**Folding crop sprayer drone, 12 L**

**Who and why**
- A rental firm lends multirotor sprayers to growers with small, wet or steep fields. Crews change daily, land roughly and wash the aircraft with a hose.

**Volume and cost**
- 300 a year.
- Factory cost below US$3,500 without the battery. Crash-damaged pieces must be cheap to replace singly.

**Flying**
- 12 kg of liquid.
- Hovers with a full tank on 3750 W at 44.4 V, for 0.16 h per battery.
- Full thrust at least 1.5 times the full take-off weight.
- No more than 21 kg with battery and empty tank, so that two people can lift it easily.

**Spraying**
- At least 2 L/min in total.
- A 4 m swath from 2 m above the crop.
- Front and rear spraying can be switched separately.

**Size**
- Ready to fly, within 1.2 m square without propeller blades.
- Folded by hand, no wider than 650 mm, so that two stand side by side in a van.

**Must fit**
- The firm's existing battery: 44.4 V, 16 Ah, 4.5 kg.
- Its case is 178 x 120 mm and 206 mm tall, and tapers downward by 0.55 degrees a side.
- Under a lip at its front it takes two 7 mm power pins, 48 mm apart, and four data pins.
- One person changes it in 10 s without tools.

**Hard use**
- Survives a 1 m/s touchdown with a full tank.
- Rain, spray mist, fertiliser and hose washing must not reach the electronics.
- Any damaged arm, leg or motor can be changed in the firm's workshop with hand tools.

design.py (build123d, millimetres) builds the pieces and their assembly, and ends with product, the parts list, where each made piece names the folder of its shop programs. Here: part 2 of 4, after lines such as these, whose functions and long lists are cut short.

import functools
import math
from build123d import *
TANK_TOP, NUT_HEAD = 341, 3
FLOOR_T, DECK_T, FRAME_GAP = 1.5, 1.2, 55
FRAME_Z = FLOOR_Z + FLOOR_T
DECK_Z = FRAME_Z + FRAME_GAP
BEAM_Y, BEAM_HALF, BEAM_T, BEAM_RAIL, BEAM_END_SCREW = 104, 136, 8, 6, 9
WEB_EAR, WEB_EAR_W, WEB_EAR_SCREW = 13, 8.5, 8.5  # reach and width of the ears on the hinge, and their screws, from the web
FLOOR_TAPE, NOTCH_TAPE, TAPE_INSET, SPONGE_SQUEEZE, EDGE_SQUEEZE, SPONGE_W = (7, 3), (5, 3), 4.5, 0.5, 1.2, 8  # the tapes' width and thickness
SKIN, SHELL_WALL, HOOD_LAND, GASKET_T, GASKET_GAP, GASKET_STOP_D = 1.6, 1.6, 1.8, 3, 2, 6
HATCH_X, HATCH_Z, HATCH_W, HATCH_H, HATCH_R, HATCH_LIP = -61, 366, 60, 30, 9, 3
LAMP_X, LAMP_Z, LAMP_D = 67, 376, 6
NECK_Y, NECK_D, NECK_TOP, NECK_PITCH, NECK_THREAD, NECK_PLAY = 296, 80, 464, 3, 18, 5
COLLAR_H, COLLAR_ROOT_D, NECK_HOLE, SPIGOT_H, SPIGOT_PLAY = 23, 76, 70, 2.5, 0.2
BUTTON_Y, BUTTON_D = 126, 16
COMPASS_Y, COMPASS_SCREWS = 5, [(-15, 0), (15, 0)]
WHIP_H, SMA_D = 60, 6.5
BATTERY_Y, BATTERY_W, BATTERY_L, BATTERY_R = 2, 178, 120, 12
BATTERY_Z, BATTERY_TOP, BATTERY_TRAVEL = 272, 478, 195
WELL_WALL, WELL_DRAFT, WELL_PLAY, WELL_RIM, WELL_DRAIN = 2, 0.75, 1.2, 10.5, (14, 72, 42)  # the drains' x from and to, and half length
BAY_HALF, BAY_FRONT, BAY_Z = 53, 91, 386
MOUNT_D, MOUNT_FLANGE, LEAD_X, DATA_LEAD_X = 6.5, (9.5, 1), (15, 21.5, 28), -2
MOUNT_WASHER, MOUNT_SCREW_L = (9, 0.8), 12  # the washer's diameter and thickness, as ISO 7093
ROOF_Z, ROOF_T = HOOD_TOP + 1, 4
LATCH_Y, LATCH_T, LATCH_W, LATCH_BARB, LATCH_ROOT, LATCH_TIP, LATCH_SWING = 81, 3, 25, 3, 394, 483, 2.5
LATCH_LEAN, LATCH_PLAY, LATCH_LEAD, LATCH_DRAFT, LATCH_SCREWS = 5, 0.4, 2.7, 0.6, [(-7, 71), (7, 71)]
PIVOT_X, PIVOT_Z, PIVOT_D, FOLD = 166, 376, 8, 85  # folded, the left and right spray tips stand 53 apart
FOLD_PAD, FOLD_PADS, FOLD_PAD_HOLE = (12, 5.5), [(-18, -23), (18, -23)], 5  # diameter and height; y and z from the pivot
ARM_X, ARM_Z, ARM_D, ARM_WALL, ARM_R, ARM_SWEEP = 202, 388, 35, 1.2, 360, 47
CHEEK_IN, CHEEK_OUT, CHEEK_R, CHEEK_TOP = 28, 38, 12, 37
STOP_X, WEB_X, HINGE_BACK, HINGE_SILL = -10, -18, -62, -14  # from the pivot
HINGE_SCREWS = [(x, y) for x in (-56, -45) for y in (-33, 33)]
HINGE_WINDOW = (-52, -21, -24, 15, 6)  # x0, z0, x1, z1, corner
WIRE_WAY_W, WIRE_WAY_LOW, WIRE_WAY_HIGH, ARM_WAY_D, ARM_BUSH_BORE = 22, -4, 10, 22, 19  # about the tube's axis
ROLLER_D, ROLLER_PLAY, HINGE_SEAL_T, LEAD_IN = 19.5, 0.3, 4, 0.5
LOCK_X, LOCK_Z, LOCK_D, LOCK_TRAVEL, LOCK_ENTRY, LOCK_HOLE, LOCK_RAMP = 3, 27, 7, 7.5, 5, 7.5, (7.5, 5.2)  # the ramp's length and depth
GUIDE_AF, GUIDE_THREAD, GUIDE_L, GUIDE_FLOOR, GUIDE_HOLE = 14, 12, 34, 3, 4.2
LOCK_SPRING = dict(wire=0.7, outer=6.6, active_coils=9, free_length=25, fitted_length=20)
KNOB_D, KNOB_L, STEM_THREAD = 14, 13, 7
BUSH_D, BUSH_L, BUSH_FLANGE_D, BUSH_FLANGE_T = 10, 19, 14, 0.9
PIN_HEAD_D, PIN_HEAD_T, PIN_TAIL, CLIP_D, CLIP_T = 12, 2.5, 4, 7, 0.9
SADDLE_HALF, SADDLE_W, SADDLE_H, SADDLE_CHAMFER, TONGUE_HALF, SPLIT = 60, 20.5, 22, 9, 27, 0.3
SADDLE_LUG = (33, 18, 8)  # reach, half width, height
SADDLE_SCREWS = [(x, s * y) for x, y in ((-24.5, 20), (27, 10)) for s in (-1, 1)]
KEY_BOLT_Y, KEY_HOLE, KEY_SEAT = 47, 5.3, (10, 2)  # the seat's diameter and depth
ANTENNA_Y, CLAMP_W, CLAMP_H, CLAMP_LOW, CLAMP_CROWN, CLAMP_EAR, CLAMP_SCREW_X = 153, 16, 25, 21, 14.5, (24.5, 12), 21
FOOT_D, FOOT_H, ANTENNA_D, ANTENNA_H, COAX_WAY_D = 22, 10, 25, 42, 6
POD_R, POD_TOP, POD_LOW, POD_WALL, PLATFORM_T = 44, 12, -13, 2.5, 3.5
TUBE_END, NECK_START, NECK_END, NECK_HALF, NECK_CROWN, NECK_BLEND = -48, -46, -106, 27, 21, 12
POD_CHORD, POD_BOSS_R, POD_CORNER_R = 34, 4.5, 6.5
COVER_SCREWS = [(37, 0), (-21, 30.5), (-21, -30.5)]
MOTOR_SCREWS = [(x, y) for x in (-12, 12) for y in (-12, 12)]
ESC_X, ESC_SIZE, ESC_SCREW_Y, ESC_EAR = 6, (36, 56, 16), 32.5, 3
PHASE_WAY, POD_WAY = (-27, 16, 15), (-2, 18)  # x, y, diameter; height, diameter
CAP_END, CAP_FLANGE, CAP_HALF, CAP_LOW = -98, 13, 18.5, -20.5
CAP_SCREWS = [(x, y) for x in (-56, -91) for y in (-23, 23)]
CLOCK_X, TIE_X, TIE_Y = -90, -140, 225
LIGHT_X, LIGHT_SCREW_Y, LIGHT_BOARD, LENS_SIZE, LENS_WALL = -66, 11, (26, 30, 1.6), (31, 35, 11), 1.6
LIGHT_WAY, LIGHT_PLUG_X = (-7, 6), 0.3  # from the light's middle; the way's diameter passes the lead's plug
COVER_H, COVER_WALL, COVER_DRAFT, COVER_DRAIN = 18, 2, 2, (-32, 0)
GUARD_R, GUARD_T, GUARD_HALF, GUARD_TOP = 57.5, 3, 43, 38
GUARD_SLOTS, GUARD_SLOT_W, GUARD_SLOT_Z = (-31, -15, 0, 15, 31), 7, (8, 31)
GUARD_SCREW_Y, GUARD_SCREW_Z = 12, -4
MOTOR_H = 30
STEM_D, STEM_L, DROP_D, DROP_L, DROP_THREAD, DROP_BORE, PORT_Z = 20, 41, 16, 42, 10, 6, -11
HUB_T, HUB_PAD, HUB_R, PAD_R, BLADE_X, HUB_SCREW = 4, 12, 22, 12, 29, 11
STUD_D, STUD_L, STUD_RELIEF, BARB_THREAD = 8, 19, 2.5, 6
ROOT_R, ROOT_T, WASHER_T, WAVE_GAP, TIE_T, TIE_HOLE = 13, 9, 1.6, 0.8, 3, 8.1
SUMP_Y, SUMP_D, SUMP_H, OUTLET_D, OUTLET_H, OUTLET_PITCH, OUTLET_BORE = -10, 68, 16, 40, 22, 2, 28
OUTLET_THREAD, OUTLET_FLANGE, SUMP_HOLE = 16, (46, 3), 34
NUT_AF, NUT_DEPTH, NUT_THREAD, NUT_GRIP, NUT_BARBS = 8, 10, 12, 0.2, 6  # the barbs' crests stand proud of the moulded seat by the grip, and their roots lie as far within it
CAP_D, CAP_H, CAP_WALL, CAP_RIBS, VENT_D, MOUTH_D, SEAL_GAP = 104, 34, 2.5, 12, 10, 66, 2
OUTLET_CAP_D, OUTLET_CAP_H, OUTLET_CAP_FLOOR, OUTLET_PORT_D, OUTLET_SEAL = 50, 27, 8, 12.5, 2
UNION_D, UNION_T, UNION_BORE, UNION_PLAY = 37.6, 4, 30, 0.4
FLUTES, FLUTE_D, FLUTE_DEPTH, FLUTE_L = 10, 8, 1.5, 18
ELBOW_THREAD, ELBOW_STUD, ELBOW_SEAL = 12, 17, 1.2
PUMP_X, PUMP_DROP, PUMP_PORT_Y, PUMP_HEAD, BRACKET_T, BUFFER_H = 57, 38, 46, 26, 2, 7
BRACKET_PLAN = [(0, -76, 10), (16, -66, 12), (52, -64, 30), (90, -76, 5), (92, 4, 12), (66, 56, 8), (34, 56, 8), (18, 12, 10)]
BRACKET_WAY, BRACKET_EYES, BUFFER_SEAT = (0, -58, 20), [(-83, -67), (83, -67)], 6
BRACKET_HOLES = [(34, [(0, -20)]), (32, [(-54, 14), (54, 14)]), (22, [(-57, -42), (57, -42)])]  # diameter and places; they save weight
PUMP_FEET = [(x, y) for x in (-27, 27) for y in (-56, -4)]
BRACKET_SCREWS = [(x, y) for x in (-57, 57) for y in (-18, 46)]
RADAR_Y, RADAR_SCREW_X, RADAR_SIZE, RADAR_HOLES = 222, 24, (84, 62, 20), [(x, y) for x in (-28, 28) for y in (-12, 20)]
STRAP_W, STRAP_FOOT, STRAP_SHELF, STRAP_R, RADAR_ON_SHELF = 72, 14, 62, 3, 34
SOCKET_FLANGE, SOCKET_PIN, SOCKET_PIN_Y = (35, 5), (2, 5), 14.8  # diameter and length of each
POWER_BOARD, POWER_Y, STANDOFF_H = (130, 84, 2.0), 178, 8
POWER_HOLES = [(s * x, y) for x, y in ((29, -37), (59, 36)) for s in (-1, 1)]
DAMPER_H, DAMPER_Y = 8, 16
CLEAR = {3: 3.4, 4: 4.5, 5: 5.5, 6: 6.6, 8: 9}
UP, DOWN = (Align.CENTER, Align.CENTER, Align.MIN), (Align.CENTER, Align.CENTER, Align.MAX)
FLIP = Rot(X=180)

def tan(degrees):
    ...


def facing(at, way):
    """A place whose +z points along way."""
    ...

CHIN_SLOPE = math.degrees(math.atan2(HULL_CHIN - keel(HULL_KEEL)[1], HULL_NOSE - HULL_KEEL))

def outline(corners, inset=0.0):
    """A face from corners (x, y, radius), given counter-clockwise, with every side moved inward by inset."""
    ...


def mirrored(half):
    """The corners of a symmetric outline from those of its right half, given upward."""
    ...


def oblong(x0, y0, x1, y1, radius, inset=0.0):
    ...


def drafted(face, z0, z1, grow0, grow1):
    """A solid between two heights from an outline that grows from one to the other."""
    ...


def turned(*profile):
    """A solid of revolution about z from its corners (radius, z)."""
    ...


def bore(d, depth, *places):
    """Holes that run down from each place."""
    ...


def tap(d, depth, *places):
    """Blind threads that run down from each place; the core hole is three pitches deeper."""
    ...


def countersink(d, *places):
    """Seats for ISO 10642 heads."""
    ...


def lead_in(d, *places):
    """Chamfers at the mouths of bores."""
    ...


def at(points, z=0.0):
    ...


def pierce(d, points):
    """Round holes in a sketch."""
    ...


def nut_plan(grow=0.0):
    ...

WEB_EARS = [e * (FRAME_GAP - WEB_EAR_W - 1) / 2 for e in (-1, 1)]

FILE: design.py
def latch_plan(inset=0.0):
    """x is the product's y, and y the height above the bay's floor. The ramp runs from the barb up to the tip."""
    back, catch, tip, toe = LATCH_Y + LATCH_T, ROOF_Z + ROOF_T + LATCH_PLAY - BAY_Z, LATCH_TIP - BAY_Z, LATCH_SCREWS[0][1] - 5
    root, knee, lead = LATCH_ROOT - BAY_Z, ROOF_Z - 2 - BAY_Z, LATCH_Y + LATCH_LEAD
    return outline([(toe, 0), (back - LATCH_LEAN, 0, 1), (back - LATCH_LEAN, root), (back, knee), (back, catch + 8), (lead + 1.8, tip, 0.6), (lead, tip, 0.6), (LATCH_Y - LATCH_BARB, catch + 1),
                    (LATCH_Y - LATCH_BARB, catch), (LATCH_Y, catch), (LATCH_Y, knee), (LATCH_Y - LATCH_LEAN, root), (LATCH_Y - LATCH_LEAN, LATCH_T, 1.5), (toe, LATCH_T, 1)], inset)


LATCH_HOLES = [facing((y, LATCH_T, x), (0, 1, 0)) for x, y in LATCH_SCREWS]


def latch_blank():
    """Drafted both ways from its middle."""
    with BuildPart() as blank:
        for s in (-1, 1):
            add(drafted(lambda grow: latch_plan(-grow), 0, s * LATCH_W / 2, 0, -LATCH_W / 2 * tan(LATCH_DRAFT)))
    return blank.part


def make_battery_latch():
    """Glass-filled, it takes 5 N of a thumb to free. Its root stands on the barb's side, so that a pull draws the barb further in"""
    with BuildPart() as latch:
        add(latch_blank())
        bore(CLEAR[3], LATCH_T, *LATCH_HOLES)
    return latch.part


# ================================================================ arm fold

HINGE_LOW, HINGE_HIGH = FRAME_Z - PIVOT_Z, DECK_Z - PIVOT_Z
HINGE_TAPS = [facing((x, y, z), (0, 0, z)) for x, y in HINGE_SCREWS for z in (HINGE_LOW, HINGE_HIGH)]
HINGE_EAR_TAPS = [facing((BEAM_HALF - WEB_EAR_SCREW - PIVOT_X, s * CHEEK_OUT, HINGE_LOW + FRAME_GAP / 2 + z), (0, s, 0)) for s in (-1, 1) for z in WEB_EARS]
PIVOT_MOUTHS = [facing((0, s * CHEEK_OUT, 0), (0, s, 0)) for s in (1, -1)]
FOLD_PAD_SEATS = [facing((HINGE_SILL, y, z), (1, 0, 0)) for y, z in FOLD_PADS]
HINGE_WAY = (ARM_Z - PIVOT_Z + WIRE_WAY_LOW, ARM_Z - PIVOT_Z + WIRE_WAY_HIGH)


def hinge_section():
    with BuildSketch() as section:
        add(outline([(HINGE_BACK, HINGE_LOW, 2), (HINGE_SILL, HINGE_LOW, 1), (HINGE_SILL, -CHEEK_R, 3), (CHEEK_R, -CHEEK_R, CHEEK_R), (CHEEK_R, CHEEK_TOP, 7),
                     (WEB_X, CHEEK_TOP, 2), (WEB_X, HINGE_HIGH, 0.5), (HINGE_BACK, HINGE_HIGH, 2)]))
        add(oblong(*HINGE_WINDOW), mode=Mode.SUBTRACT)
    return section.sketch


def hinge_way_plan(liner=1.0):
    """The wires' window, as seen along x, with room for its liner."""
    return oblong(-WIRE_WAY_W / 2, HINGE_WAY[0], WIRE_WAY_W / 2, HINGE_WAY[1], 3.5, -liner)


def make_hinge_body():
    """Clevis; the face between its cheeks stops the saddle when spread, and the pads on its sill when folded."""
    with BuildPart() as body:
        extrude(Plane.XZ * hinge_section(), CHEEK_OUT, both=True)
        with Locations((STOP_X, 0, 0)):
            Box(50, 2 * CHEEK_IN, 100, align=(Align.MIN, Align.CENTER, Align.CENTER), mode=Mode.SUBTRACT)
        with Locations((WEB_X, 0, 0)):
            Box(60, 2 * CHEEK_IN, 100, align=(Align.MAX, Align.CENTER, Align.CENTER), mode=Mode.SUBTRACT)
        extrude(Plane.YZ * hinge_way_plan(), 30, both=True, mode=Mode.SUBTRACT)
        for s in (-1, 1):  # the fork's lead-in
            extrude(Pos(CHEEK_R, s * CHEEK_IN) * outline([(-2 * LEAD_IN, 0), (0, -2 * LEAD_IN), (0, 2 * LEAD_IN)]), CHEEK_TOP, both=True, mode=Mode.SUBTRACT)
        bore(PIVOT_D, 2 * CHEEK_OUT, PIVOT_MOUTHS[0])
        lead_in(PIVOT_D, *PIVOT_MOUTHS)
        bore(FOLD_PAD_HOLE, HINGE_SILL - WEB_X, *FOLD_PAD_SEATS)
        bore(3, CHEEK_OUT - CHEEK_IN, *HINGE_EAR_TAPS)
        bore(GUIDE_THREAD, 2 * CHEEK_OUT, facing((LOCK_X, CHEEK_OUT, LOCK_Z), (0, 1, 0)))
        tap(5, 12, *HINGE_TAPS)
    return body.part


def hinge_seal_plan():
    """x is the product's y, and y the height above the pivot."""
    with BuildSketch() as plan:
        add(oblong(-CHEEK_IN - SPONGE_SQUEEZE, HINGE_LOW, CHEEK_IN + SPONGE_SQUEEZE, HINGE_HIGH + 1, 1))
        add(Pos(Y=0.3) * oblong(-WIRE_WAY_W / 2, HINGE_WAY[0], WIRE_WAY_W / 2, HINGE_WAY[1], 3.5, 1.5), mode=Mode.SUBTRACT)
    return plan.sketch


def make_hinge_seal():
    """Self-adhesive sponge behind the clevis: it closes on the floor, the shell and the wires"""
    with BuildPart() as seal:
        extrude(hinge_seal_plan(), HINGE_SEAL_T, dir=(0, 0, 1))
    return seal.part


TONGUE_X = PIVOT_X + STOP_X - ARM_X
HEEL_R = 12
KEY_BOLTS = [(0, s * KEY_BOLT_Y, SADDLE_H) for s in (-1, 1)]
CHAMFER_STOP = TONGUE_HALF + SADDLE_CHAMFER + 4
LOCK_SOCKETS = [facing((PIVOT_X + LOCK_X - ARM_X, s * TONGUE_HALF, PIVOT_Z + LOCK_Z - ARM_Z), (0, s, 0)) for s in (-1, 1)]
BUSH_SEATS = [facing((PIVOT_X - ARM_X, s * TONGUE_HALF, PIVOT_Z - ARM_Z), (0, s, 0)) for s in (-1, 1)]


def saddle_plan(side):
    """Above the split, the tongue's ramps push the lock's plunger back as the arm rises; below it, the tongue is forked round the wires' roller."""
    reach, half, _ = SADDLE_LUG
    ramps = [(TONGUE_X, LOCK_RAMP[1] - TONGUE_HALF), (TONGUE_X + LOCK_RAMP[0], -TONGUE_HALF)]
    fork = [(PIVOT_X - ARM_X + ROLLER_D / 2 + 0.75, -WIRE_WAY_W / 2, 3.2), (TONGUE_X, -WIRE_WAY_W / 2), (TONGUE_X, -TONGUE_HALF)]
    flank = [*(ramps if side > 0 else fork), (-SADDLE_W, -TONGUE_HALF, 3.5), (-SADDLE_W, -SADDLE_HALF, 1), (SADDLE_W, -SADDLE_HALF, 1), (SADDLE_W, -half, 3.5), (reach, -half, 5)]
    return outline([*flank, *[(c[0], -c[1], *c[2:]) for c in reversed(flank)]])


def saddle_half(side, way_depth):
    """Half of the split saddle, above the tube's axis."""
    c = SADDLE_CHAMFER
    with BuildPart() as half:
        extrude(Pos(Z=SPLIT) * saddle_plan(side), SADDLE_H - SPLIT, dir=(0, 0, 1))
        with Locations((SADDLE_W, 0, SADDLE_LUG[2])):
            Box(20, 2 * SADDLE_HALF, SADDLE_H, align=(Align.MIN, Align.CENTER, Align.MIN), mode=Mode.SUBTRACT)
        bevel = outline([(0, -c), (c + 1, 1), (-c - 1, 1)])
        extrude(Pos(SADDLE_W, 0, SADDLE_H) * (Plane.XZ * bevel), SADDLE_HALF, both=True, mode=Mode.SUBTRACT)
        for s in (-1, 1):
            extrude(Pos(-SADDLE_W, s * CHAMFER_STOP, SADDLE_H) * (Plane.XZ * bevel), 30, dir=(0, s, 0), mode=Mode.SUBTRACT)
            with Locations((-SADDLE_W, s * CHAMFER_STOP, SADDLE_H + 1)):
                Cone(0, c + 1, c + 1, align=DOWN, mode=Mode.SUBTRACT)
        Cylinder(ARM_D / 2, 2 * SADDLE_HALF, rotation=(90, 0, 0), mode=Mode.SUBTRACT)
        Box(-TONGUE_X, WIRE_WAY_W, way_depth, align=(Align.MAX, Align.CENTER, Align.MIN), mode=Mode.SUBTRACT)
        bore(KEY_HOLE, SADDLE_H, *KEY_BOLTS)
    return half.part


def make_upper_saddle():
    with BuildPart() as saddle:
        add(saddle_half(1, WIRE_WAY_HIGH))
        bore(CLEAR[5], SADDLE_H, *at(SADDLE_SCREWS, SADDLE_H))
        bore(*KEY_SEAT, *KEY_BOLTS)
        bore(LOCK_HOLE, LOCK_ENTRY + 2, *LOCK_SOCKETS)
    return saddle.part


def make_lower_saddle():
    with BuildPart() as saddle:
        add(saddle_half(-1, -WIRE_WAY_LOW).mirror(Plane.XY))
        fillet(saddle.edges().filter_by(Axis.Y).group_by(Axis.X)[0].group_by(Axis.Z)[0], HEEL_R)
        tap(5, 11, *at(SADDLE_SCREWS, -SPLIT))
        bore(BUSH_D, 2 * TONGUE_HALF, BUSH_SEATS[0])
        lead_in(BUSH_D, *BUSH_SEATS)
    return saddle.part


def bush_profile():
    r = BUSH_D / 2 + 0.02
    return [(r - 0.3, -BUSH_L), (r, 0.8 - BUSH_L), (r, 0), (BUSH_FLANGE_D / 2, 0), (BUSH_FLANGE_D / 2, BUSH_FLANGE_T - LEAD_IN), (BUSH_FLANGE_D / 2 - LEAD_IN, BUSH_FLANGE_T)]


def make_hinge_bush():
    with BuildPart() as bush:
        add(turned((PIVOT_D / 2, BUSH_FLANGE_T), (PIVOT_D / 2, -BUSH_L), *bush_profile()))
        lead_in(PIVOT_D - 0.4, (0, 0, BUSH_FLANGE_T))
    return bush.part


def roller_profile():
    r, half, edge = ROLLER_D / 2, WIRE_WAY_W / 2 - ROLLER_PLAY, 2.2
    return [(r - edge, half), (r, half - edge), (r, edge - half), (r - edge, -half)]


def make_wire_roller():
    """Turns on the bushes' inner ends; the wires bend round it, to three diameters, as the arm folds"""
    profile = roller_profile()
    with BuildPart() as roller:
        add(turned((0, profile[-1][1]), (0, profile[0][1]), *profile))
        Hole((BUSH_D + ROLLER_PLAY) / 2)
    return roller.part


PIN_GROOVE = -2 * CHEEK_OUT - 0.5


def pin_profile():
    r, tip = PIVOT_D / 2 - 0.04, -2 * CHEEK_OUT - PIN_TAIL
    return [(r - 0.5, tip), (r, tip + 0.8), (r, 0), (PIN_HEAD_D / 2, 0), (PIN_HEAD_D / 2, PIN_HEAD_T - 0.5), (PIN_HEAD_D / 2 - 0.5, PIN_HEAD_T)]


def make_hinge_pin():
    with BuildPart() as pin:
        add(turned((0, PIN_HEAD_T), (0, pin_profile()[0][1]), *pin_profile()))
        add(turned((CLIP_D / 2, PIN_GROOVE), (CLIP_D / 2, PIN_GROOVE - CLIP_T - 0.05), (PIVOT_D, PIN_GROOVE - CLIP_T - 0.05), (PIVOT_D, PIN_GROOVE)), mode=Mode.SUBTRACT)
    return pin.part


CHEEK_T, SPRING_SEAT = CHEEK_OUT - CHEEK_IN, GUIDE_L - GUIDE_FLOOR - LOCK_SPRING["fitted_length"]


def make_lock_guide():
    """Screws into the cheek; z runs outward from the cheek's inner face."""
    r = GUIDE_THREAD / 2
    with BuildPart() as guide:
        add(turned((0, 0.3), (r - 0.7, 0.3), (r, 1), (r, CHEEK_T - 2), (r - 0.7, CHEEK_T - 2), (r - 0.7, CHEEK_T), (0, CHEEK_T)))
        with BuildSketch(Plane.XY.offset(CHEEK_T)):
            RegularPolygon(GUIDE_AF / 2, 6, major_radius=False)
        extrude(amount=GUIDE_L - CHEEK_T)
        bore(LOCK_D, GUIDE_L - GUIDE_FLOOR, FLIP)
        bore(GUIDE_HOLE, GUIDE_L, FLIP)
    return guide.part


def plunger_profile():
    r, nose, stop = LOCK_D / 2 - 0.025, TONGUE_HALF - CHEEK_IN - LOCK_ENTRY, GUIDE_L - GUIDE_FLOOR - LOCK_TRAVEL
    return [(1.1, GUIDE_L + STEM_THREAD), (1.5, GUIDE_L + STEM_THREAD - 0.4), (1.5, GUIDE_L), (2, GUIDE_L), (2, stop), (2.45, stop), (2.45, SPRING_SEAT), (r, SPRING_SEAT), (r, nose + 1), (r - 0.7, nose)]


def make_lock_plunger():
    profile = plunger_profile()
    with BuildPart() as plunger:
        add(turned((0, profile[-1][1]), (0, profile[0][1]), *profile))
        add(turned((1.15, GUIDE_L), (2, GUIDE_L), (2, GUIDE_L + 1.3), (1.15, GUIDE_L + 1.3)), mode=Mode.SUBTRACT)
    return plunger.part


def knob_profile():
    return [(3.7, 0), (4, 0.3), (4, KNOB_L - 7), (KNOB_D / 2, KNOB_L - 4), (KNOB_D / 2, KNOB_L - 1), (KNOB_D / 2 - 1, KNOB_L)]


def make_lock_knob():
    with BuildPart() as knob:
        add(turned((0, KNOB_L), (0, 0), *knob_profile()))
        tap(3, STEM_THREAD + 1.5, FLIP)
    return knob.part


def make_lock_spring():
    with BuildPart() as spring:
        Cylinder(LOCK_SPRING["outer"] / 2, LOCK_SPRING["fitted_length"], align=UP)
        Hole(LOCK_SPRING["outer"] / 2 - LOCK_SPRING["wire"])
    return spring.part


def clamp_section(height):
    half, ear = CLAMP_EAR
    with BuildSketch() as section:
        add(outline(mirrored([(half, SPLIT), (half, ear, 1), (CLAMP_CROWN, ear, 3.2), (CLAMP_CROWN, height, 3 if height == CLAMP_H else 5)])))
        Circle(ARM_D / 2 + 0.03, mode=Mode.SUBTRACT)
    return section.sketch


CLAMP_HOLES = [(s * CLAMP_SCREW_X, 0, CLAMP_EAR[1]) for s in (-1, 1)]


def make_antenna_clamp():
    with BuildPart() as clamp:
        extrude(Plane.XZ * clamp_section(CLAMP_H), CLAMP_W / 2, both=True)
        bore(CLEAR[3], CLAMP_EAR[1], *CLAMP_HOLES)
        bore(10, CLAMP_H, (0, 0, CLAMP_H))
    return clamp.part


def make_clamp_cap():
    with BuildPart() as cap:
        extrude(Plane.XZ * clamp_section(CLAMP_LOW), CLAMP_W / 2, both=True)
        bore(3, CLAMP_EAR[1], *CLAMP_HOLES)
    return cap.part


def foot_profile():
    r = FOOT_D / 2
    return [(4.3, -7), (5, -6.3), (5, 0), (r - 0.5, 0), (r, 0.5), (r, FOOT_H - 0.5), (r - 0.5, FOOT_H)]


def make_antenna_foot():
    with BuildPart() as foot:
        add(turned((0, FOOT_H), (0, -7), *foot_profile()))
        add(turned((4.3, 0), (4.3, -2), (6, -2), (6, 0)), mode=Mode.SUBTRACT)
        bore(6, 8, (0, 0, FOOT_H))
        bore(5, 20, (0, 0, FOOT_H))
    return foot.part


# ================================================================ drive pod

GUARD_TAPS = [facing((math.sqrt(POD_R ** 2 - GUARD_SCREW_Y ** 2), s * GUARD_SCREW_Y, GUARD_SCREW_Z), (1, 0, 0)) for s in (-1, 1)]
ESC_HOLES = [(ESC_X, s * ESC_SCREW_Y) for s in (-1, 1)]
CUP_TOP = POD_TOP - PLATFORM_T


def mount_plan(end=NECK_END):
    with BuildSketch() as plan:
        Circle(POD_R)
        add(oblong(end, -NECK_HALF, 0, NECK_HALF, 0))
        fillet([v for v in plan.vertices() if TUBE_END < v.X < -POD_R / 2], NECK_BLEND)
        if end == NECK_END:
            fillet(plan.vertices().group_by(Axis.X)[0], 2)
    return plan.sketch


def cup_plan():
    with BuildSketch() as plan:
        Circle(POD_R - POD_WALL, align=None)
        add(oblong(POD_CHORD, -POD_R, POD_R, POD_R, 0), mode=Mode.SUBTRACT)
        for x, y in COVER_SCREWS[1:]:
            with Locations((x, y)):
                Circle(POD_BOSS_R + 0.5, mode=Mode.SUBTRACT)
        fillet([v for v in plan.vertices() if abs(v.Y) > 1], POD_CORNER_R)
    return plan.sketch


def make_motor_mount():
    """Platform and cup for the speed controller, with the upper half of the tube's clamp."""
    bevel = NECK_CROWN - POD_TOP
    with BuildPart() as mount:
        extrude(Pos(Z=SPLIT) * mount_plan(), POD_TOP - SPLIT, dir=(0, 0, 1))
        extrude(Pos(Z=POD_LOW) * mount_plan(TUBE_END), SPLIT - POD_LOW, dir=(0, 0, 1))
        with BuildPart() as crown:
            extrude(Plane.YZ.offset(NECK_END) * outline(mirrored([(NECK_HALF, POD_TOP), (NECK_HALF - bevel, NECK_CROWN)])), NECK_START - NECK_END, dir=(1, 0, 0))
            extrude(mount_plan(), NECK_CROWN, dir=(0, 0, 1), mode=Mode.INTERSECT)
        extrude(Pos(Z=POD_LOW) * cup_plan(), CUP_TOP - POD_LOW, dir=(0, 0, 1), mode=Mode.SUBTRACT)
        bore(ARM_D, TUBE_END - NECK_END, facing((NECK_END, 0, 0), (-1, 0, 0)))
        bore(POD_WAY[1], 12, facing((TUBE_END, 0, POD_WAY[0]), (-1, 0, 0)))
        bore(CLEAR[4], PLATFORM_T, *at(MOTOR_SCREWS, POD_TOP))
        countersink(4, *[place * FLIP for place in at(MOTOR_SCREWS, CUP_TOP)])
        bore(PHASE_WAY[2], PLATFORM_T, (*PHASE_WAY[:2], POD_TOP))
        bore(3, PLATFORM_T, *at(ESC_HOLES, POD_TOP))
        bore(4, 10, (CLOCK_X, 0, NECK_CROWN))
        tap(4, 8, *[place * FLIP for place in at(CAP_SCREWS, SPLIT)])
        tap(3, 8, *[place * FLIP for place in at(COVER_SCREWS, POD_LOW)])
        bore(4, 14, *[place * Pos(Z=2) for place in GUARD_TAPS])
    return mount.part


def cap_section():
    with BuildSketch() as section:
        add(outline(mirrored([(CAP_HALF, CAP_LOW, 1.5), (CAP_HALF, -CAP_FLANGE, 1), (NECK_HALF, -CAP_FLANGE, 1), (NECK_HALF, -SPLIT)])))
        Circle(ARM_D / 2, mode=Mode.SUBTRACT)
    return section.sketch


CAP_START = TUBE_END - 1
LIGHT_HOLES = [(LIGHT_X, s * LIGHT_SCREW_Y) for s in (-1, 1)]


def make_mount_cap():
    """Its deep ears bear the four screws at 2.2 N m."""
    with BuildPart() as cap:
        extrude(Plane.YZ.offset(CAP_END) * cap_section(), CAP_START - CAP_END, dir=(1, 0, 0))
        bore(CLEAR[4], CAP_FLANGE, *at(CAP_SCREWS))
        bore(3, -CAP_LOW, *at(LIGHT_HOLES))
        bore(LIGHT_WAY[1], -CAP_LOW, (LIGHT_X + LIGHT_WAY[0], 0, 0))
    return cap.part


def cover_form(wall=0.0):
    """The pod's cover as a solid, or with wall the room inside it; z from its rim."""
    with BuildPart() as form:
        Cone(POD_R - wall - (COVER_H - wall) * tan(COVER_DRAFT), POD_R - wall, COVER_H - wall, align=DOWN)
        fillet(form.edges().sort_by(Axis.Z)[0], 3 - wall)
    return form.part


def screw_wells(points, top, bottom, reach, web):
    """Bosses that rise from a floor, each tied to the wall beside it, and the wells in them for the screws' heads."""
    boss = [turned((0, bottom), (4.9, bottom), (4.6, top), (0, top)), drafted(lambda grow: oblong(0, -web - grow, reach, web + grow, 0), bottom, top, 0.2, 0)]
    well = turned((0, bottom - 5), (3.4, bottom - 5), (3.1, top - 2), (1.7, top - 2), (1.7, top), (0, top))
    places = [Pos(x, y) * Rot(Z=math.degrees(math.atan2(y, x))) for x, y in points]
    return [place * solid for place in places for solid in boss], [place * well for place in places]


def cover_wells():
    return screw_wells(COVER_SCREWS, 0, 1 - COVER_H, 5.4, 3.2)


def make_pod_cover():
    bosses, wells = cover_wells()
    with BuildPart() as cover:
        add(cover_form())
        add(cover_form(COVER_WALL), mode=Mode.SUBTRACT)
        add(bosses)
        with Locations((0, 0, COVER_WALL - COVER_H)):
            Cone(26, 12, 1, align=UP)
        add(wells, mode=Mode.SUBTRACT)
        bore(CLEAR[STUD_D], COVER_H, (0, 0, 0))
        bore(3, COVER_H, (*COVER_DRAIN, 0))  # drain
    return cover.part


def along_x(face, x0, x1, grow0, grow1):
    """A drafted solid along x, from an outline in y and z."""
    return Plane.YZ * drafted(face, x0, x1, grow0, grow1)


def guard_wells():
    return [place * turned((0, -4), (2.25, -4), (2.25, 4), (4, 4), (4.3, 18), (0, 18)) for place in GUARD_TAPS]


def make_motor_guard():
    """Slotted shield outboard of the bell, moulded along x."""
    low, inner = POD_LOW - COVER_H, GUARD_R - GUARD_T
    with BuildPart() as guard:
        with Locations((0, 0, low)):
            Cylinder(GUARD_R, GUARD_TOP - low, align=UP)
        Cylinder(inner, 200, mode=Mode.SUBTRACT)
        add(along_x(lambda grow: oblong(-GUARD_HALF, low + 0.7, GUARD_HALF, GUARD_TOP - 0.7, 5, -grow), 30, 60, 0.5, -0.3), mode=Mode.INTERSECT)
        slot = along_x(lambda grow: oblong(-GUARD_SLOT_W / 2, GUARD_SLOT_Z[0], GUARD_SLOT_W / 2, GUARD_SLOT_Z[1], 3, -grow), 30, 60, -0.5, 0.3)
        add([Pos(Y=y) * slot for y in GUARD_SLOTS], mode=Mode.SUBTRACT)
        with BuildPart() as feet:
            add([place * turned((0, -3), (5.7, -3), (6.1, 14), (0, 14)) for place in GUARD_TAPS])
            add(along_x(lambda grow: oblong(-18, low + 5, 18, low + 6.6, 0.5, -grow), 36, 58, -0.1, 0.3))  # leans on the cover
            Cylinder(inner + 1, 200, mode=Mode.INTERSECT)
            Cylinder(POD_R, 200, mode=Mode.SUBTRACT)
        add(guard_wells(), mode=Mode.SUBTRACT)
    return guard.part


def lens_form(wall=0.0):
    length, width, height = LENS_SIZE
    with BuildPart() as form:
        add(drafted(lambda grow: oblong(-length / 2, -width / 2, length / 2, width / 2, 5, wall - grow), wall - height, 0, -(height - wall) * tan(2), 0))
        fillet(form.edges().group_by(Axis.Z)[0], 2.5 - wall)
    return form.part


def lens_wells():
    return screw_wells([(0, s * LIGHT_SCREW_Y) for s in (-1, 1)], -LIGHT_BOARD[2], 1.2 - LENS_SIZE[2], 5.2, 3.2)


def make_light_lens():
    bosses, wells = lens_wells()
    with BuildPart() as lens:
        add(lens_form())
        add(lens_form(LENS_WALL), mode=Mode.SUBTRACT)
        add(bosses)
        add(wells, mode=Mode.SUBTRACT)
    return lens.part


def make_light_board():
    with BuildPart() as board:
        with BuildSketch():
            RectangleRounded(*LIGHT_BOARD[:2], 3)
            pierce(3.2, [(0, s * LIGHT_SCREW_Y) for s in (-1, 1)])
            pierce(LIGHT_WAY[1], [(LIGHT_WAY[0], 0)])
        extrude(amount=LIGHT_BOARD[2])
    return board.part


def make_power_board():
    with BuildPart() as board:
        with BuildSketch():
            RectangleRounded(*POWER_BOARD[:2], 3)
            pierce(3.2, POWER_HOLES)
        extrude(amount=POWER_BOARD[2])
    return board.part


def make_drop_stem():
    with BuildPart() as stem:
        Cylinder(STEM_D / 2, STEM_L, align=DOWN)
        chamfer(stem.edges().sort_by(Axis.Z)[0], 1.5)
        Hole(STUD_D / 2)
    return stem.part


DROP_STUD, DROP_PORT = 11, facing((-DROP_D / 2, 0, PORT_Z), (-1, 0, 0))


def drop_profile():
    r, t, stud = DROP_D / 2, DROP_THREAD / 2, STUD_D / 2
    return [(stud - 0.9, STUD_L), (stud, STUD_L - 0.9), (stud, 0), (r, 0), (r, -DROP_L), (t, -DROP_L), (t, 0.7 - DROP_L - DROP_STUD), (t - 0.7, -DROP_L - DROP_STUD)]


def make_drop_tube():
    """Carries the liquid from its side port down to the nozzle."""
    profile, t = drop_profile(), DROP_THREAD / 2
    with BuildPart() as tube:
        add(turned((0, profile[-1][1]), (0, STUD_L), *profile))
        add(turned((profile[0][0], 0), (t, 0), (t, STUD_RELIEF), (profile[0][0], STUD_RELIEF)), mode=Mode.SUBTRACT)
        add(turned((t - 0.7, -DROP_L), (t - 0.7, -DROP_L - 2), (t, -DROP_L - 2), (t, -DROP_L)), mode=Mode.SUBTRACT)
        bore(DROP_BORE, DROP_L + DROP_STUD + PORT_Z + 3, Pos(Z=-DROP_L - DROP_STUD) * FLIP)
        tap(6, 9, DROP_PORT)
    return tube.part


HUB_SCREWS = [(s * HUB_SCREW, e * HUB_SCREW) for s in (-1, 1) for e in (-1, 1)]
BLADE_PIVOTS = [(s * BLADE_X, 0) for s in (1, -1)]


def hub_plan():
    lean = math.asin((HUB_R - PAD_R) / BLADE_X)
    tip, side = BLADE_X + PAD_R / math.sin(lean), HUB_R / math.cos(lean)
    return outline([(tip, 0, PAD_R), (0, side, HUB_R), (-tip, 0, PAD_R), (0, -side, HUB_R)])


def make_propeller_hub():
    with BuildPart() as hub:
        extrude(hub_plan(), HUB_T, dir=(0, 0, 1))
        with Locations(*at(BLADE_PIVOTS)):
            Cylinder(PAD_R - 1, HUB_PAD, align=UP)
        bore(12, HUB_T, (0, 0, HUB_T))
        lead_in(12, FLIP)
        bore(CLEAR[4], HUB_T, *at(HUB_SCREWS, HUB_T))
        bore(6, HUB_PAD, *at(BLADE_PIVOTS, HUB_PAD))
    return hub.part


def tie_plan(hole=TIE_HOLE):
    with BuildSketch() as plan:
        with Locations(*at(BLADE_PIVOTS)):
            Circle(PAD_R)
        Rectangle(2 * BLADE_X, 15)
        fillet([v for v in plan.vertices() if abs(v.Y) > 1], 12)
        pierce(hole, BLADE_PIVOTS)
    return plan.sketch


def make_hub_tie():
    """Takes the blades' pull at the top of the pivot bolts, in reamed holes."""
    with BuildPart() as tie:
        extrude(tie_plan(), TIE_T, dir=(0, 0, 1))
    return tie.part


# ================================================================ tank fittings

CAP_LOW_Z, SKIRT_Z, CAP_RELIEF_Z = SEAL_GAP + CAP_WALL - CAP_H, 2 - NECK_THREAD, SEAL_GAP - 5


def collar_profile():
    r, root, spigot = NECK_D / 2, COLLAR_ROOT_D / 2, (NECK_HOLE - SPIGOT_PLAY) / 2
    return [(r - 1.5, 0), (r, -1.5), (r, -NECK_THREAD), (root, -NECK_THREAD), (root, -COLLAR_H), (spigot, -COLLAR_H), (spigot, -COLLAR_H - SPIGOT_H)]


def make_neck_collar():
    """Spin-welded onto the tank's neck; z from its lip"""
    with BuildPart() as collar:
        add(turned((MOUTH_D / 2, -COLLAR_H - SPIGOT_H), (MOUTH_D / 2, 0), *collar_profile()))
    return collar.part


def outlet_profile():
    r, flange, under, spigot = OUTLET_D / 2, OUTLET_FLANGE[0] / 2, OUTLET_H - OUTLET_FLANGE[1], (SUMP_HOLE - SPIGOT_PLAY) / 2
    return [(r - 1.3, 0), (r, 1.3), (r, OUTLET_THREAD), (r - 1.3, OUTLET_THREAD), (r - 1.3, under), (flange, under), (flange, OUTLET_H), (spigot, OUTLET_H), (spigot, OUTLET_H + SPIGOT_H)]

def make_tank_outlet():
    """Spin-welded under the sump; z from its lower end."""
    with BuildPart() as outlet:
        add(turned((OUTLET_BORE / 2, OUTLET_H + SPIGOT_H), (OUTLET_BORE / 2, 0), *outlet_profile()))
    return outlet.part


def filler_form(wall=0.0):
    """The filler cap as a solid, or with wall the room inside it; z from the neck's lip."""
    with BuildPart() as form:
        with Locations((0, 0, CAP_LOW_Z)):
            Cone(CAP_D / 2 - wall, CAP_D / 2 - wall - (CAP_H - wall) * tan(2), CAP_H - wall, align=UP)
        fillet(form.edges().sort_by(Axis.Z)[-1], 4 - wall)
    return form.part


def filler_skirt(inner, draft=0.0):
    """Carries the cap's thread"""
    r = NECK_D / 2
    return turned((inner + draft, SKIRT_Z), (r + 3, SKIRT_Z), (r + 3.3, SEAL_GAP + 1), (inner, SEAL_GAP + 1))


def make_filler_cap():
    with BuildPart() as cap:
        add(filler_form())
        add(filler_form(CAP_WALL), mode=Mode.SUBTRACT)
        add(filler_skirt(NECK_D / 2))
        grip = Solid.make_loft([(Pos(x, 0, z) * oblong(-1, -half, 1.4, half, 0.9)).outer_wire() for x, z, half in ((CAP_D / 2, CAP_LOW_Z, 2), (CAP_D / 2 - 1, CAP_LOW_Z + CAP_H - 6, 1.5))])
        add([grip.rotate(Axis.Z, k * 360 / CAP_RIBS) for k in range(CAP_RIBS)])
        bore(VENT_D, 2 * CAP_WALL, (0, 0, SEAL_GAP + CAP_WALL))
    return cap.part


def make_cap_seal():
    """Closed-cell sponge, which a hand's torque squeezes by a third; it stays behind the cap's thread"""
    with BuildPart() as seal:
        Cylinder(NECK_D / 2 + 0.5, GASKET_T, align=UP)
        Hole(MOUTH_D / 2 + 2.5)
    return seal.part


def outlet_cap_profile():
    r, top = OUTLET_CAP_D / 2, OUTLET_CAP_H - OUTLET_CAP_FLOOR
    return [(r - 0.5, top), (r, top - 0.5), (r, 2 - OUTLET_CAP_FLOOR), (r - 2, -OUTLET_CAP_FLOOR)]


FLUTE_PLACES = [Rot(Z=k * 360 / FLUTES) * Pos((OUTLET_CAP_D + FLUTE_D) / 2 - FLUTE_DEPTH, 0, -OUTLET_CAP_FLOOR) for k in range(FLUTES)]


def make_outlet_cap():
    """Union nut: it turns round the outlet plate, so that elbow and hose stay as they point; z from the plate's top."""
    r, top = OUTLET_D / 2, OUTLET_CAP_H - OUTLET_CAP_FLOOR
    with BuildPart() as cap:
        add(turned((UNION_BORE / 2, -OUTLET_CAP_FLOOR), (UNION_BORE / 2, -UNION_T), (r + 0.2, -UNION_T), (r + 0.2, 4), (r, 4), (r, top), *outlet_cap_profile()))
        bore(FLUTE_D, FLUTE_L, *[place * FLIP for place in FLUTE_PLACES])
    return cap.part


def outlet_plate_profile():
    r, spigot = UNION_D / 2, (UNION_BORE - UNION_PLAY) / 2
    return [(spigot - LEAD_IN, -OUTLET_CAP_FLOOR), (spigot, LEAD_IN - OUTLET_CAP_FLOOR), (spigot, -UNION_T), (r, -UNION_T), (r, 0)]


def make_outlet_plate():
    """Carries the elbow, and presses the strainer's rim on the outlet"""
    with BuildPart() as plate:
        add(turned((OUTLET_PORT_D / 2, 0), (OUTLET_PORT_D / 2, -OUTLET_CAP_FLOOR), *outlet_plate_profile()))
    return plate.part


PUMP_NUTS = [(s * PUMP_X + x, y) for s in (1, -1) for x, y in PUMP_FEET]


def bracket_plan():
    with BuildSketch() as plan:
        add(outline(mirrored(BRACKET_PLAN)))
        pierce(CLEAR[5], BRACKET_SCREWS)
        pierce(5.4, PUMP_NUTS)
        pierce(5, BRACKET_EYES)
        pierce(BRACKET_WAY[2], [BRACKET_WAY])
        for d, points in BRACKET_HOLES:
            pierce(d, points)
    return plan.sketch


def make_pump_bracket():
    with BuildPart() as bracket:
        extrude(bracket_plan(), BRACKET_T, dir=(0, 0, 1))
    return bracket.part


SHELF = Pos(0, STRAP_FOOT, -STRAP_R) * Rot(X=-CHIN_SLOPE) * Pos(Z=STRAP_R)  # underside of the level shelf, from the foot's underside


def make_radar_bracket():
    """Its foot lies on the tank's slope, its shelf level"""
    with BuildPart() as bracket:
        extrude(oblong(-STRAP_W / 2, -STRAP_FOOT, STRAP_W / 2, STRAP_FOOT, 0), BRACKET_T, dir=(0, 0, 1))
        revolve(bracket.faces().sort_by(Axis.Y)[-1], Axis((0, STRAP_FOOT, -STRAP_R), (-1, 0, 0)), CHIN_SLOPE)
        add(SHELF * Solid.extrude(outline(mirrored([(STRAP_W / 2, 0), (STRAP_W / 2, STRAP_SHELF, 4)])), (0, 0, BRACKET_T)))
        bore(CLEAR[5], BRACKET_T, *[(s * RADAR_SCREW_X, 0, BRACKET_T) for s in (-1, 1)])
        bore(CLEAR[3], BRACKET_T, *[SHELF * Pos(x, RADAR_ON_SHELF + y, BRACKET_T) for x, y in RADAR_HOLES])
    return bracket.part


# ================================================================ standard parts

HEADS = {"ISO4762": {3: (5.5, 3, 2.5), 4: (7, 4, 3), 5: (8.5, 5, 4), 6: (10, 6, 5)}, "ISO7380": {3: (5.7, 1.65, 2), 4: (7.6, 2.2, 2.5), 5: (9.5, 2.75, 3), 6: (10.5, 3.3, 4), 8: (14, 4.4, 5)},
         "ISO10642": {3: (6.72, 0, 2), 4: (8.96, 0, 2.5)}}  # head diameter, height, key


def hex_socket(key, top, depth):
    with BuildSketch(Plane.XY.offset(top)) as socket:
        RegularPolygon(key / 2, 6, major_radius=False)
    extrude(socket.sketch, -depth, mode=Mode.SUBTRACT)


@functools.cache
def make_screw(name):
    standard, size = name.split()
    d, length = map(int, size[1:].split("x"))
    head, high, key = HEADS[standard][d]
    r, h = d / 2, head / 2
    crown = {"ISO4762": [(r, 0), (h, 0), (h, 0.9 * high), (0.9 * h, high)], "ISO7380": [(r, 0), (h, 0), (h, 0.15 * high), (0.9 * h, 0.42 * high), (0.72 * h, 0.76 * high), (0.45 * h, high)],
             "ISO10642": [(r, r - h), (h, 0)]}[standard]
    with BuildPart() as screw:
        add(turned((0, high), (0, -length), (0.77 * r, -length), (r, 0.12 * d - length), *crown))
        hex_socket(key, high, 0.55 * high or 0.4 * d)
    return screw.part


def make_tapping_screw():
    with BuildPart() as screw:
        add(turned((0, 2.4), (0, -9.5), (0.3, -9.5), (1.45, -7.2), (1.45, 0), (2.75, 0), (2.75, 1.4), (1.8, 2.4)))
    return screw.part


def make_pivot_bolt():
    """ISO 7379 shoulder screw; z from the shoulder that seats on the hub."""
    grip = 2 * WASHER_T + ROOT_T + WAVE_GAP + TIE_T
    with BuildPart() as bolt:
        add(turned((0, grip + 5.5), (0, -11), (2.4, -11), (3, -10.4), (3, 0), (3.99, 0), (3.99, grip), (6.5, grip), (6.5, grip + 5), (6, grip + 5.5)))
        hex_socket(4, grip + 5.5, 3.3)
    return bolt.part


def ring(outer, inner, low, high):
    with BuildPart() as part:
        add(turned((inner / 2, low), (outer / 2, low), (outer / 2, high), (inner / 2, high)))
    return part.part


def hexagon(across, low, high):
    with BuildSketch(Plane.XY.offset(low)) as section:
        RegularPolygon(across / 2, 6, major_radius=False)
    extrude(section.sketch, high - low)


def make_lock_nut(d):
    across, flats, high = {3: (5.5, 2.4, 4), 5: (8, 4.7, 6.2)}[d]
    with BuildPart() as nut:
        hexagon(across, 0, flats)
        add(turned((0, flats), (0.47 * across, flats), (0.4 * across, high), (0, high)))
        Hole(d / 2)
    return nut.part


def make_socket_pin():
    """Clocks a leg's socket in the floor plate, so that its cross hole meets the leg's"""
    d, length = SOCKET_PIN
    with BuildPart() as pin:
        Cylinder(d / 2, length, align=UP)
        chamfer(pin.edges().filter_by(GeomType.CIRCLE), 0.3)
    return pin.part


def make_fold_pad():
    """z from its seat"""
    (d, high), stem = FOLD_PAD, FOLD_PAD_HOLE / 2 + 0.15
    with BuildPart() as pad:
        add(turned((0, high), (0, WEB_X - HINGE_SILL), (stem - 0.5, WEB_X - HINGE_SILL), (stem, WEB_X - HINGE_SILL + 1), (stem, 0), (d / 2, 0), (d / 2, high)))
    return pad.part


def make_pump_buffer():
    """Its spigot sticks in the pump's foot"""
    with BuildPart() as buffer:
        add(turned((2.1, -3), (BUFFER_SEAT / 2 + 0.1, -3), (BUFFER_SEAT / 2 + 0.1, 0), (6, 0), (6, BUFFER_H), (2.1, BUFFER_H)))
    return buffer.part


def make_socket_mount():
    """Lets the battery's socket give sideways; z from the underside of the bay's floor"""
    r, flange, thick = MOUNT_D / 2, MOUNT_FLANGE[0] / 2, MOUNT_FLANGE[1]
    with BuildPart() as mount:
        add(turned((1.6, -thick), (r + 0.7, -thick), (r + 0.7, 0), (r, 0), (r, WELL_WALL), (flange, WELL_WALL), (flange, WELL_WALL + thick), (1.6, WELL_WALL + thick)))
    return mount.part


def make_contact_screw():
    """Its captive washer is wider than the hole in the bay's floor, and carries the push of the pack's plug; z from the washer's underside"""
    d, thick = MOUNT_WASHER
    with BuildPart() as screw:
        Cylinder(d / 2, thick, align=UP)
        add(Pos(Z=thick) * make_screw(f"ISO7380 M3x{MOUNT_SCREW_L}"))
    return screw.part


def make_elbow_nut():
    with BuildPart() as nut:
        hexagon(18, 0, 6)
        Hole(ELBOW_THREAD / 2)
    return nut.part


def make_clinch_nut(d):
    shank, body, high = {3: (4.2, 6.3, 1.5), 4: (5.4, 7.9, 2)}[d]
    with BuildPart() as nut:
        add(turned((d / 2, -0.9), (shank / 2, -0.9), (shank / 2, 0), (body / 2, 0), (body / 2, high), (d / 2, high)))
    return nut.part


def make_pin_clip():
    with BuildPart() as clip:
        with BuildSketch():
            Circle(7)
            Circle(CLIP_D / 2, mode=Mode.SUBTRACT)
            Rectangle(8, 5.8, align=(Align.MIN, Align.CENTER), mode=Mode.SUBTRACT)
        extrude(amount=CLIP_T)
    return clip.part


def make_tank_nut():
    """Pressed hot into a blind boss: its hexagon keys it, the plastic sets behind its barbs, and the wall stays whole."""
    pitch = (NUT_THREAD - NUT_HEAD) / NUT_BARBS
    with BuildPart() as nut:
        for k in range(NUT_BARBS):
            loft([Pos(Z=-k * pitch) * nut_plan(NUT_GRIP), Pos(Z=-(k + 1) * pitch) * nut_plan(-NUT_GRIP)], ruled=True)
        chamfer(nut.edges().group_by(Axis.Z)[0], LEAD_IN)
        Cylinder(6, NUT_HEAD, align=UP)
        bore(5, NUT_THREAD, (0, 0, NUT_HEAD))
    return nut.part


def make_grommet(d, plate, inside):
    r, lip = d / 2, 2.5
    with BuildPart() as grommet:
        add(turned((inside / 2, -1.5), (r + 0.7, -1.5), (r + 0.7, 0), (r, 0), (r, plate), (r + lip, plate), (r + lip, plate + 1.5), (inside / 2, plate + 1.5)))
    return grommet.part


def make_arm_bush():
    """Lines the wires' hole in the arm and follows its wall"""
    with BuildPart() as bush:
        with Locations(facing((0, 0, 0), (-1, 0, 0))):
            Cylinder(ARM_WAY_D / 2 + 0.15, ARM_D, align=UP)
            Cylinder(ARM_BUSH_BORE / 2, ARM_D, align=UP, mode=Mode.SUBTRACT)
        Cylinder(ARM_D / 2, ARM_D, rotation=(90, 0, 0), mode=Mode.INTERSECT)
        Cylinder(ARM_D / 2 - 3, ARM_D, rotation=(90, 0, 0), mode=Mode.SUBTRACT)
    return bush.part


def make_hinge_grommet():
    """Lines the wires' window, where they bend at each fold."""
    with BuildPart() as grommet:
        extrude(Plane.YZ.offset(WEB_X) * hinge_way_plan(1.2), STOP_X - WEB_X - 1, dir=(1, 0, 0))
        extrude(Plane.YZ.offset(WEB_X) * hinge_way_plan(3), 1.2, dir=(-1, 0, 0))
        extrude(Plane.YZ * hinge_way_plan(0), 30, both=True, mode=Mode.SUBTRACT)
    return grommet.part


def make_coax_bush():
    """Lines the arm's wall and the antenna's foot."""
    with BuildPart() as bush:
        add(turned((1.6, 0), (COAX_WAY_D / 2 + 0.2, 0), (COAX_WAY_D / 2 + 0.2, 3), (2.4, 3), (2.4, 12), (1.6, 12)))
    return bush.part


SUCTION_D, SUCTION_R = 12, 28
HOSE_D, HOSE_Z = 8, -ARM_D / 2 - 4.2


def make_hose_tie():
    """A cable tie round the arm and the hose under it; y runs along the tube."""
    with BuildPart() as tie:
        with BuildSketch(Plane.XZ):
            for grow, mode in ((1, Mode.ADD), (0, Mode.SUBTRACT)):
                big, small = ARM_D / 2 + 0.01 + grow, HOSE_D / 2 + 0.1 + grow
                lean = math.asin((big - small) / -HOSE_Z)
                add(outline([(0, HOSE_Z - small / math.sin(lean), small), ((big + big * math.sin(lean)) / math.cos(lean), big, big - 0.001), (-(big + big * math.sin(lean)) / math.cos(lean), big, big - 0.001)]), mode=mode)
        extrude(amount=2.4, both=True)
    return tie.part


# ================================================================ bought units


def make_motor_stator():
    """Base, bearing tube and wound 36-slot stack of an 81 mm outrunner."""
    with BuildPart() as stator:
        add(turned((8.5, 0), (42, 0), (42, 4), (22, 4), (22, 9), (30, 9), (30, 21), (15, 21), (15, 23.5), (6.03, 23.5), (6.03, 3.2), (8.5, 3.2)))
        with BuildSketch(Plane.XY.offset(8)):
            with PolarLocations(34.8, 36):
                Rectangle(11, 4.2)
        extrude(amount=14)
        bore(4, 7.5, *[place * FLIP for place in at(MOTOR_SCREWS)])
        bore(PHASE_WAY[2], 4, (*PHASE_WAY[:2], 4))
    return stator.part


def make_motor_rotor():
    """Steel ring with its magnets and vents."""
    with BuildPart() as rotor:
        add(turned((40.8, 5), (POD_R, 5), (POD_R, MOTOR_H - 2), (42, MOTOR_H - 2), (42, 22), (40.8, 22)))
        with PolarLocations(43, 14), Locations((0, 0, 24.5)):
            Box(6, 11, 2.6, mode=Mode.SUBTRACT)
    return rotor.part


def make_motor_bell():
    """End cap and shaft of the rotor."""
    with BuildPart() as bell:
        add(turned((0, 0.6), (8, 0.6), (8, 3.1), (6, 3.1), (6, 23.6), (20, 23.6), (24, MOTOR_H - 2), (POD_R, MOTOR_H - 2), (POD_R - 2, MOTOR_H), (5.98, MOTOR_H), (5.98, MOTOR_H + 2.5), (5.5, MOTOR_H + 3), (0, MOTOR_H + 3)))
        bore(4, 6.4, *at(HUB_SCREWS, MOTOR_H))
    return bell.part


def make_speed_controller():
    """Potted, with an aluminium base that lies on the platform; z from that base."""
    with BuildPart() as controller:
        Box(*ESC_SIZE, align=DOWN)
        fillet(controller.edges().filter_by(Axis.Z), 3)
        extrude(oblong(-5, -ESC_SCREW_Y - 4, 5, ESC_SCREW_Y + 4, 3), ESC_EAR, dir=(0, 0, -1))
        bore(3.2, ESC_EAR, *[(0, y, 0) for _, y in ESC_HOLES])
        with Locations(*[(0, y, -ESC_SIZE[2]) for y in range(-20, 21, 8)]):
            Box(26, 3, 3, mode=Mode.SUBTRACT)
        for y0, y1, z0, z1 in ((-5, 5, -15.4, -5.5), (PHASE_WAY[1] - 6.5, PHASE_WAY[1] + 6.5, -15.4, -10.5)):  # sockets: supply, command and lamp; phases
            extrude(Plane.YZ.offset(-ESC_SIZE[0] / 2) * oblong(y0, z0, y1, z1, 1), 3, dir=(1, 0, 0), mode=Mode.SUBTRACT)
    return controller.part


BARB_OUT, BARB_WAY = Vector(0, 8.5, 15.5), Vector(0, 1, 1).normalized()


def make_hose_barb():
    """45 degree elbow, M6 to 8 mm hose, turned to its bearing and set with thread sealant; z from its shoulder."""
    with BuildPart() as barb:
        Cylinder(3, BARB_THREAD, align=DOWN)
        hexagon(9, 0, 4)
        with Locations((0, 0, 7)):
            Sphere(4.4)
        with Locations(facing((0, 0, 7), BARB_WAY)):
            Cylinder(3, 12, align=UP)
            Cylinder(2, 12, align=UP, mode=Mode.SUBTRACT)
        bore(4, 9 + BARB_THREAD, (0, 0, 8.5))
    return barb.part


NOZZLE_H = 34


def make_nozzle_body():
    """With its diaphragm anti-drip valve pointing along -x."""
    with BuildPart() as body:
        add(turned((0, 0), (9, 0), (9, -8), (10, -10), (10, -28), (8, -30), (8, -NOZZLE_H - 8), (0, -NOZZLE_H - 8)))
        add(facing((0, 0, -19), (-1, 0, 0)) * turned((0, 0), (7.5, 0), (7.5, 20), (11, 22), (11, 38), (7, 40), (7, 50), (0, 50)))
        bore(DROP_THREAD, DROP_STUD + 1, (0, 0, 0))
        bore(4, NOZZLE_H + 8, (0, 0, 0))
        bore(6, 4, (-30, 0, -7))
    return body.part


def make_nozzle_lever():
    with BuildPart() as lever:
        add(turned((0, -11), (3, -11), (3, -7.9), (6, -7.9), (6, 3), (0, 3)))
        extrude(Pos(Z=-6) * oblong(-20, -4, 16, 4, 3), 5, dir=(0, 0, 1))
    return lever.part


def make_nozzle_cap():
    """Bayonet cap with a 110 degree flat-fan tip, ISO 10625 size 015, and its filter."""
    with BuildPart() as cap:
        add(turned((8, 0), (12.5, 0), (12.5, -14), (9, -20), (6.5, -22), (6.5, -27), (4, -30), (0.5, -30), (2, -24), (2, -8), (8, -8)))
        extrude(Pos(Z=-1) * oblong(-2, -16, 2, 16, 1.5), 11, dir=(0, 0, -1))
        bore(16, 8, (0, 0, 0))
        bore(4, 24, (0, 0, 0))
        with Locations((0, 0, -30)):
            Box(1.2, 14, 3, mode=Mode.SUBTRACT)
    return cap.part


def make_rtk_antenna():
    r = ANTENNA_D / 2
    with BuildPart() as antenna:
        add(turned((0, ANTENNA_H), (0, 0), (1.6, 0), (1.6, -6), (3, -6), (3, 0), (r - 1, 0), (r, 1), (r, ANTENNA_H - 1.5), (r - 1.5, ANTENNA_H)))
    return antenna.part


def make_whip():
    with BuildPart() as whip:
        add(turned((0, WHIP_H), (0, -8), (3, -8), (3, 0), (7.5, 0), (7.5, 2), (3.5, 9), (2.2, 14), (2.2, WHIP_H - 1), (1.4, WHIP_H)))
    return whip.part


def make_panel_nut(d, across):
    with BuildPart() as nut:
        hexagon(across, -3, 0)
        Hole(d / 2)
    return nut.part


def make_power_button():
    r = BUTTON_D / 2
    with BuildPart() as button:
        add(turned((0, 1), (0, -22), (r - 1, -22), (r - 1, -12), (r, -12), (r, 0), (r + 2, 0), (r + 1, 1.8), (r - 2, 1.8), (r - 2, 1)))
    return button.part


def make_status_lamp():
    with BuildPart() as lamp:
        add(turned((0, 1.5), (0, -12), (2.6, -12), (2.6, -5), (LAMP_D / 2 + 0.35, -SHELL_WALL - 0.2), (LAMP_D / 2, -SHELL_WALL - 0.2), (LAMP_D / 2, 0), (3.8, 0), (3.2, 1), (1.5, 1.5)))
    return lamp.part


def make_compass():
    with BuildPart() as puck:
        Cylinder(25, 15, align=UP)
        chamfer(puck.edges().sort_by(Axis.Z)[-1], 3)
        bore(3, 7, *[place * FLIP for place in at(COMPASS_SCREWS)])
    return puck.part


def make_module(size, holes, rear=(), fan=False):
    """A cased unit with sockets along its sides, more at rear on the face toward the tail, and threads underneath."""
    with BuildPart() as module:
        Box(*size, align=UP)
        fillet(module.edges().filter_by(Axis.Z), 3)
        chamfer(module.edges().group_by(Axis.Z)[-1], 1)
        with Locations(*[(s * size[0] / 2, e * size[1] / 5, size[2] / 2) for s in (-1, 1) for e in (-1, 1)]):
            Box(4, size[1] / 4, 5, mode=Mode.SUBTRACT)
        for x in rear:
            with Locations((x, -size[1] / 2, size[2] / 2)):
                Box(9, 4, 5, mode=Mode.SUBTRACT)
        bore(3, 7, *[place * FLIP for place in at(holes)])
        if fan:
            add(ring(36, 14, size[2] - 6, size[2]), mode=Mode.SUBTRACT)
            with PolarLocations(12, 7), Locations((0, 0, size[2] - 3.5)):
                Box(11, 1, 5, rotation=(0, 0, 20))
    return module.part


def make_service_port():
    """A USB-C socket (8.4 x 2.6) and a four-pole JST GH socket face the hatch"""
    size, holes = PORT
    with BuildPart() as port:
        Box(*size, align=UP)
        fillet(port.edges().filter_by(Axis.Z), 3)
        with BuildSketch(Plane.XZ.offset(size[1] / 2)):
            with Locations((-9, HATCH_Z - FRAME_Z)):
                SlotOverall(8.4, 2.6)
            with Locations((9, HATCH_Z - FRAME_Z)):
                Rectangle(7.3, 4.3)
        extrude(amount=-6.5, mode=Mode.SUBTRACT)
        with Locations((0, size[1] / 2, size[2] / 2)):
            Box(9, 4, 5, mode=Mode.SUBTRACT)
        bore(3, 7, *[place * FLIP for place in at(holes)])
    return port.part


def make_damper():
    """Rubber buffer, M3 stud above and M3 thread below."""
    with BuildPart() as damper:
        add(turned((0, DAMPER_H + 5), (0, 6), (1.5, 6), (1.5, 0), (5, 0), (4.2, DAMPER_H / 2), (5, DAMPER_H), (1.5, DAMPER_H), (1.5, DAMPER_H + 5)))
    return damper.part


def make_battery_bumper():
    """Corner guard; the origin lies at the case's corner."""
    with BuildPart() as bumper:
        with BuildSketch():
            add(oblong(-60, -60, 1, 1, BATTERY_R + 1))
            Circle(26, mode=Mode.INTERSECT)
        extrude(amount=BATTERY_TOP + 5 - ROOF_Z)
        chamfer(bumper.edges().group_by(Axis.Z)[-1], 2.5)
    return bumper.part


BUMPERS = [Pos(s * BATTERY_W / 2, BATTERY_Y + e * BATTERY_L / 2, ROOF_Z) * Rot(Z=turn) for s, e, turn in ((1, 1, 0), (-1, 1, 90), (-1, -1, 180), (1, -1, 270))]
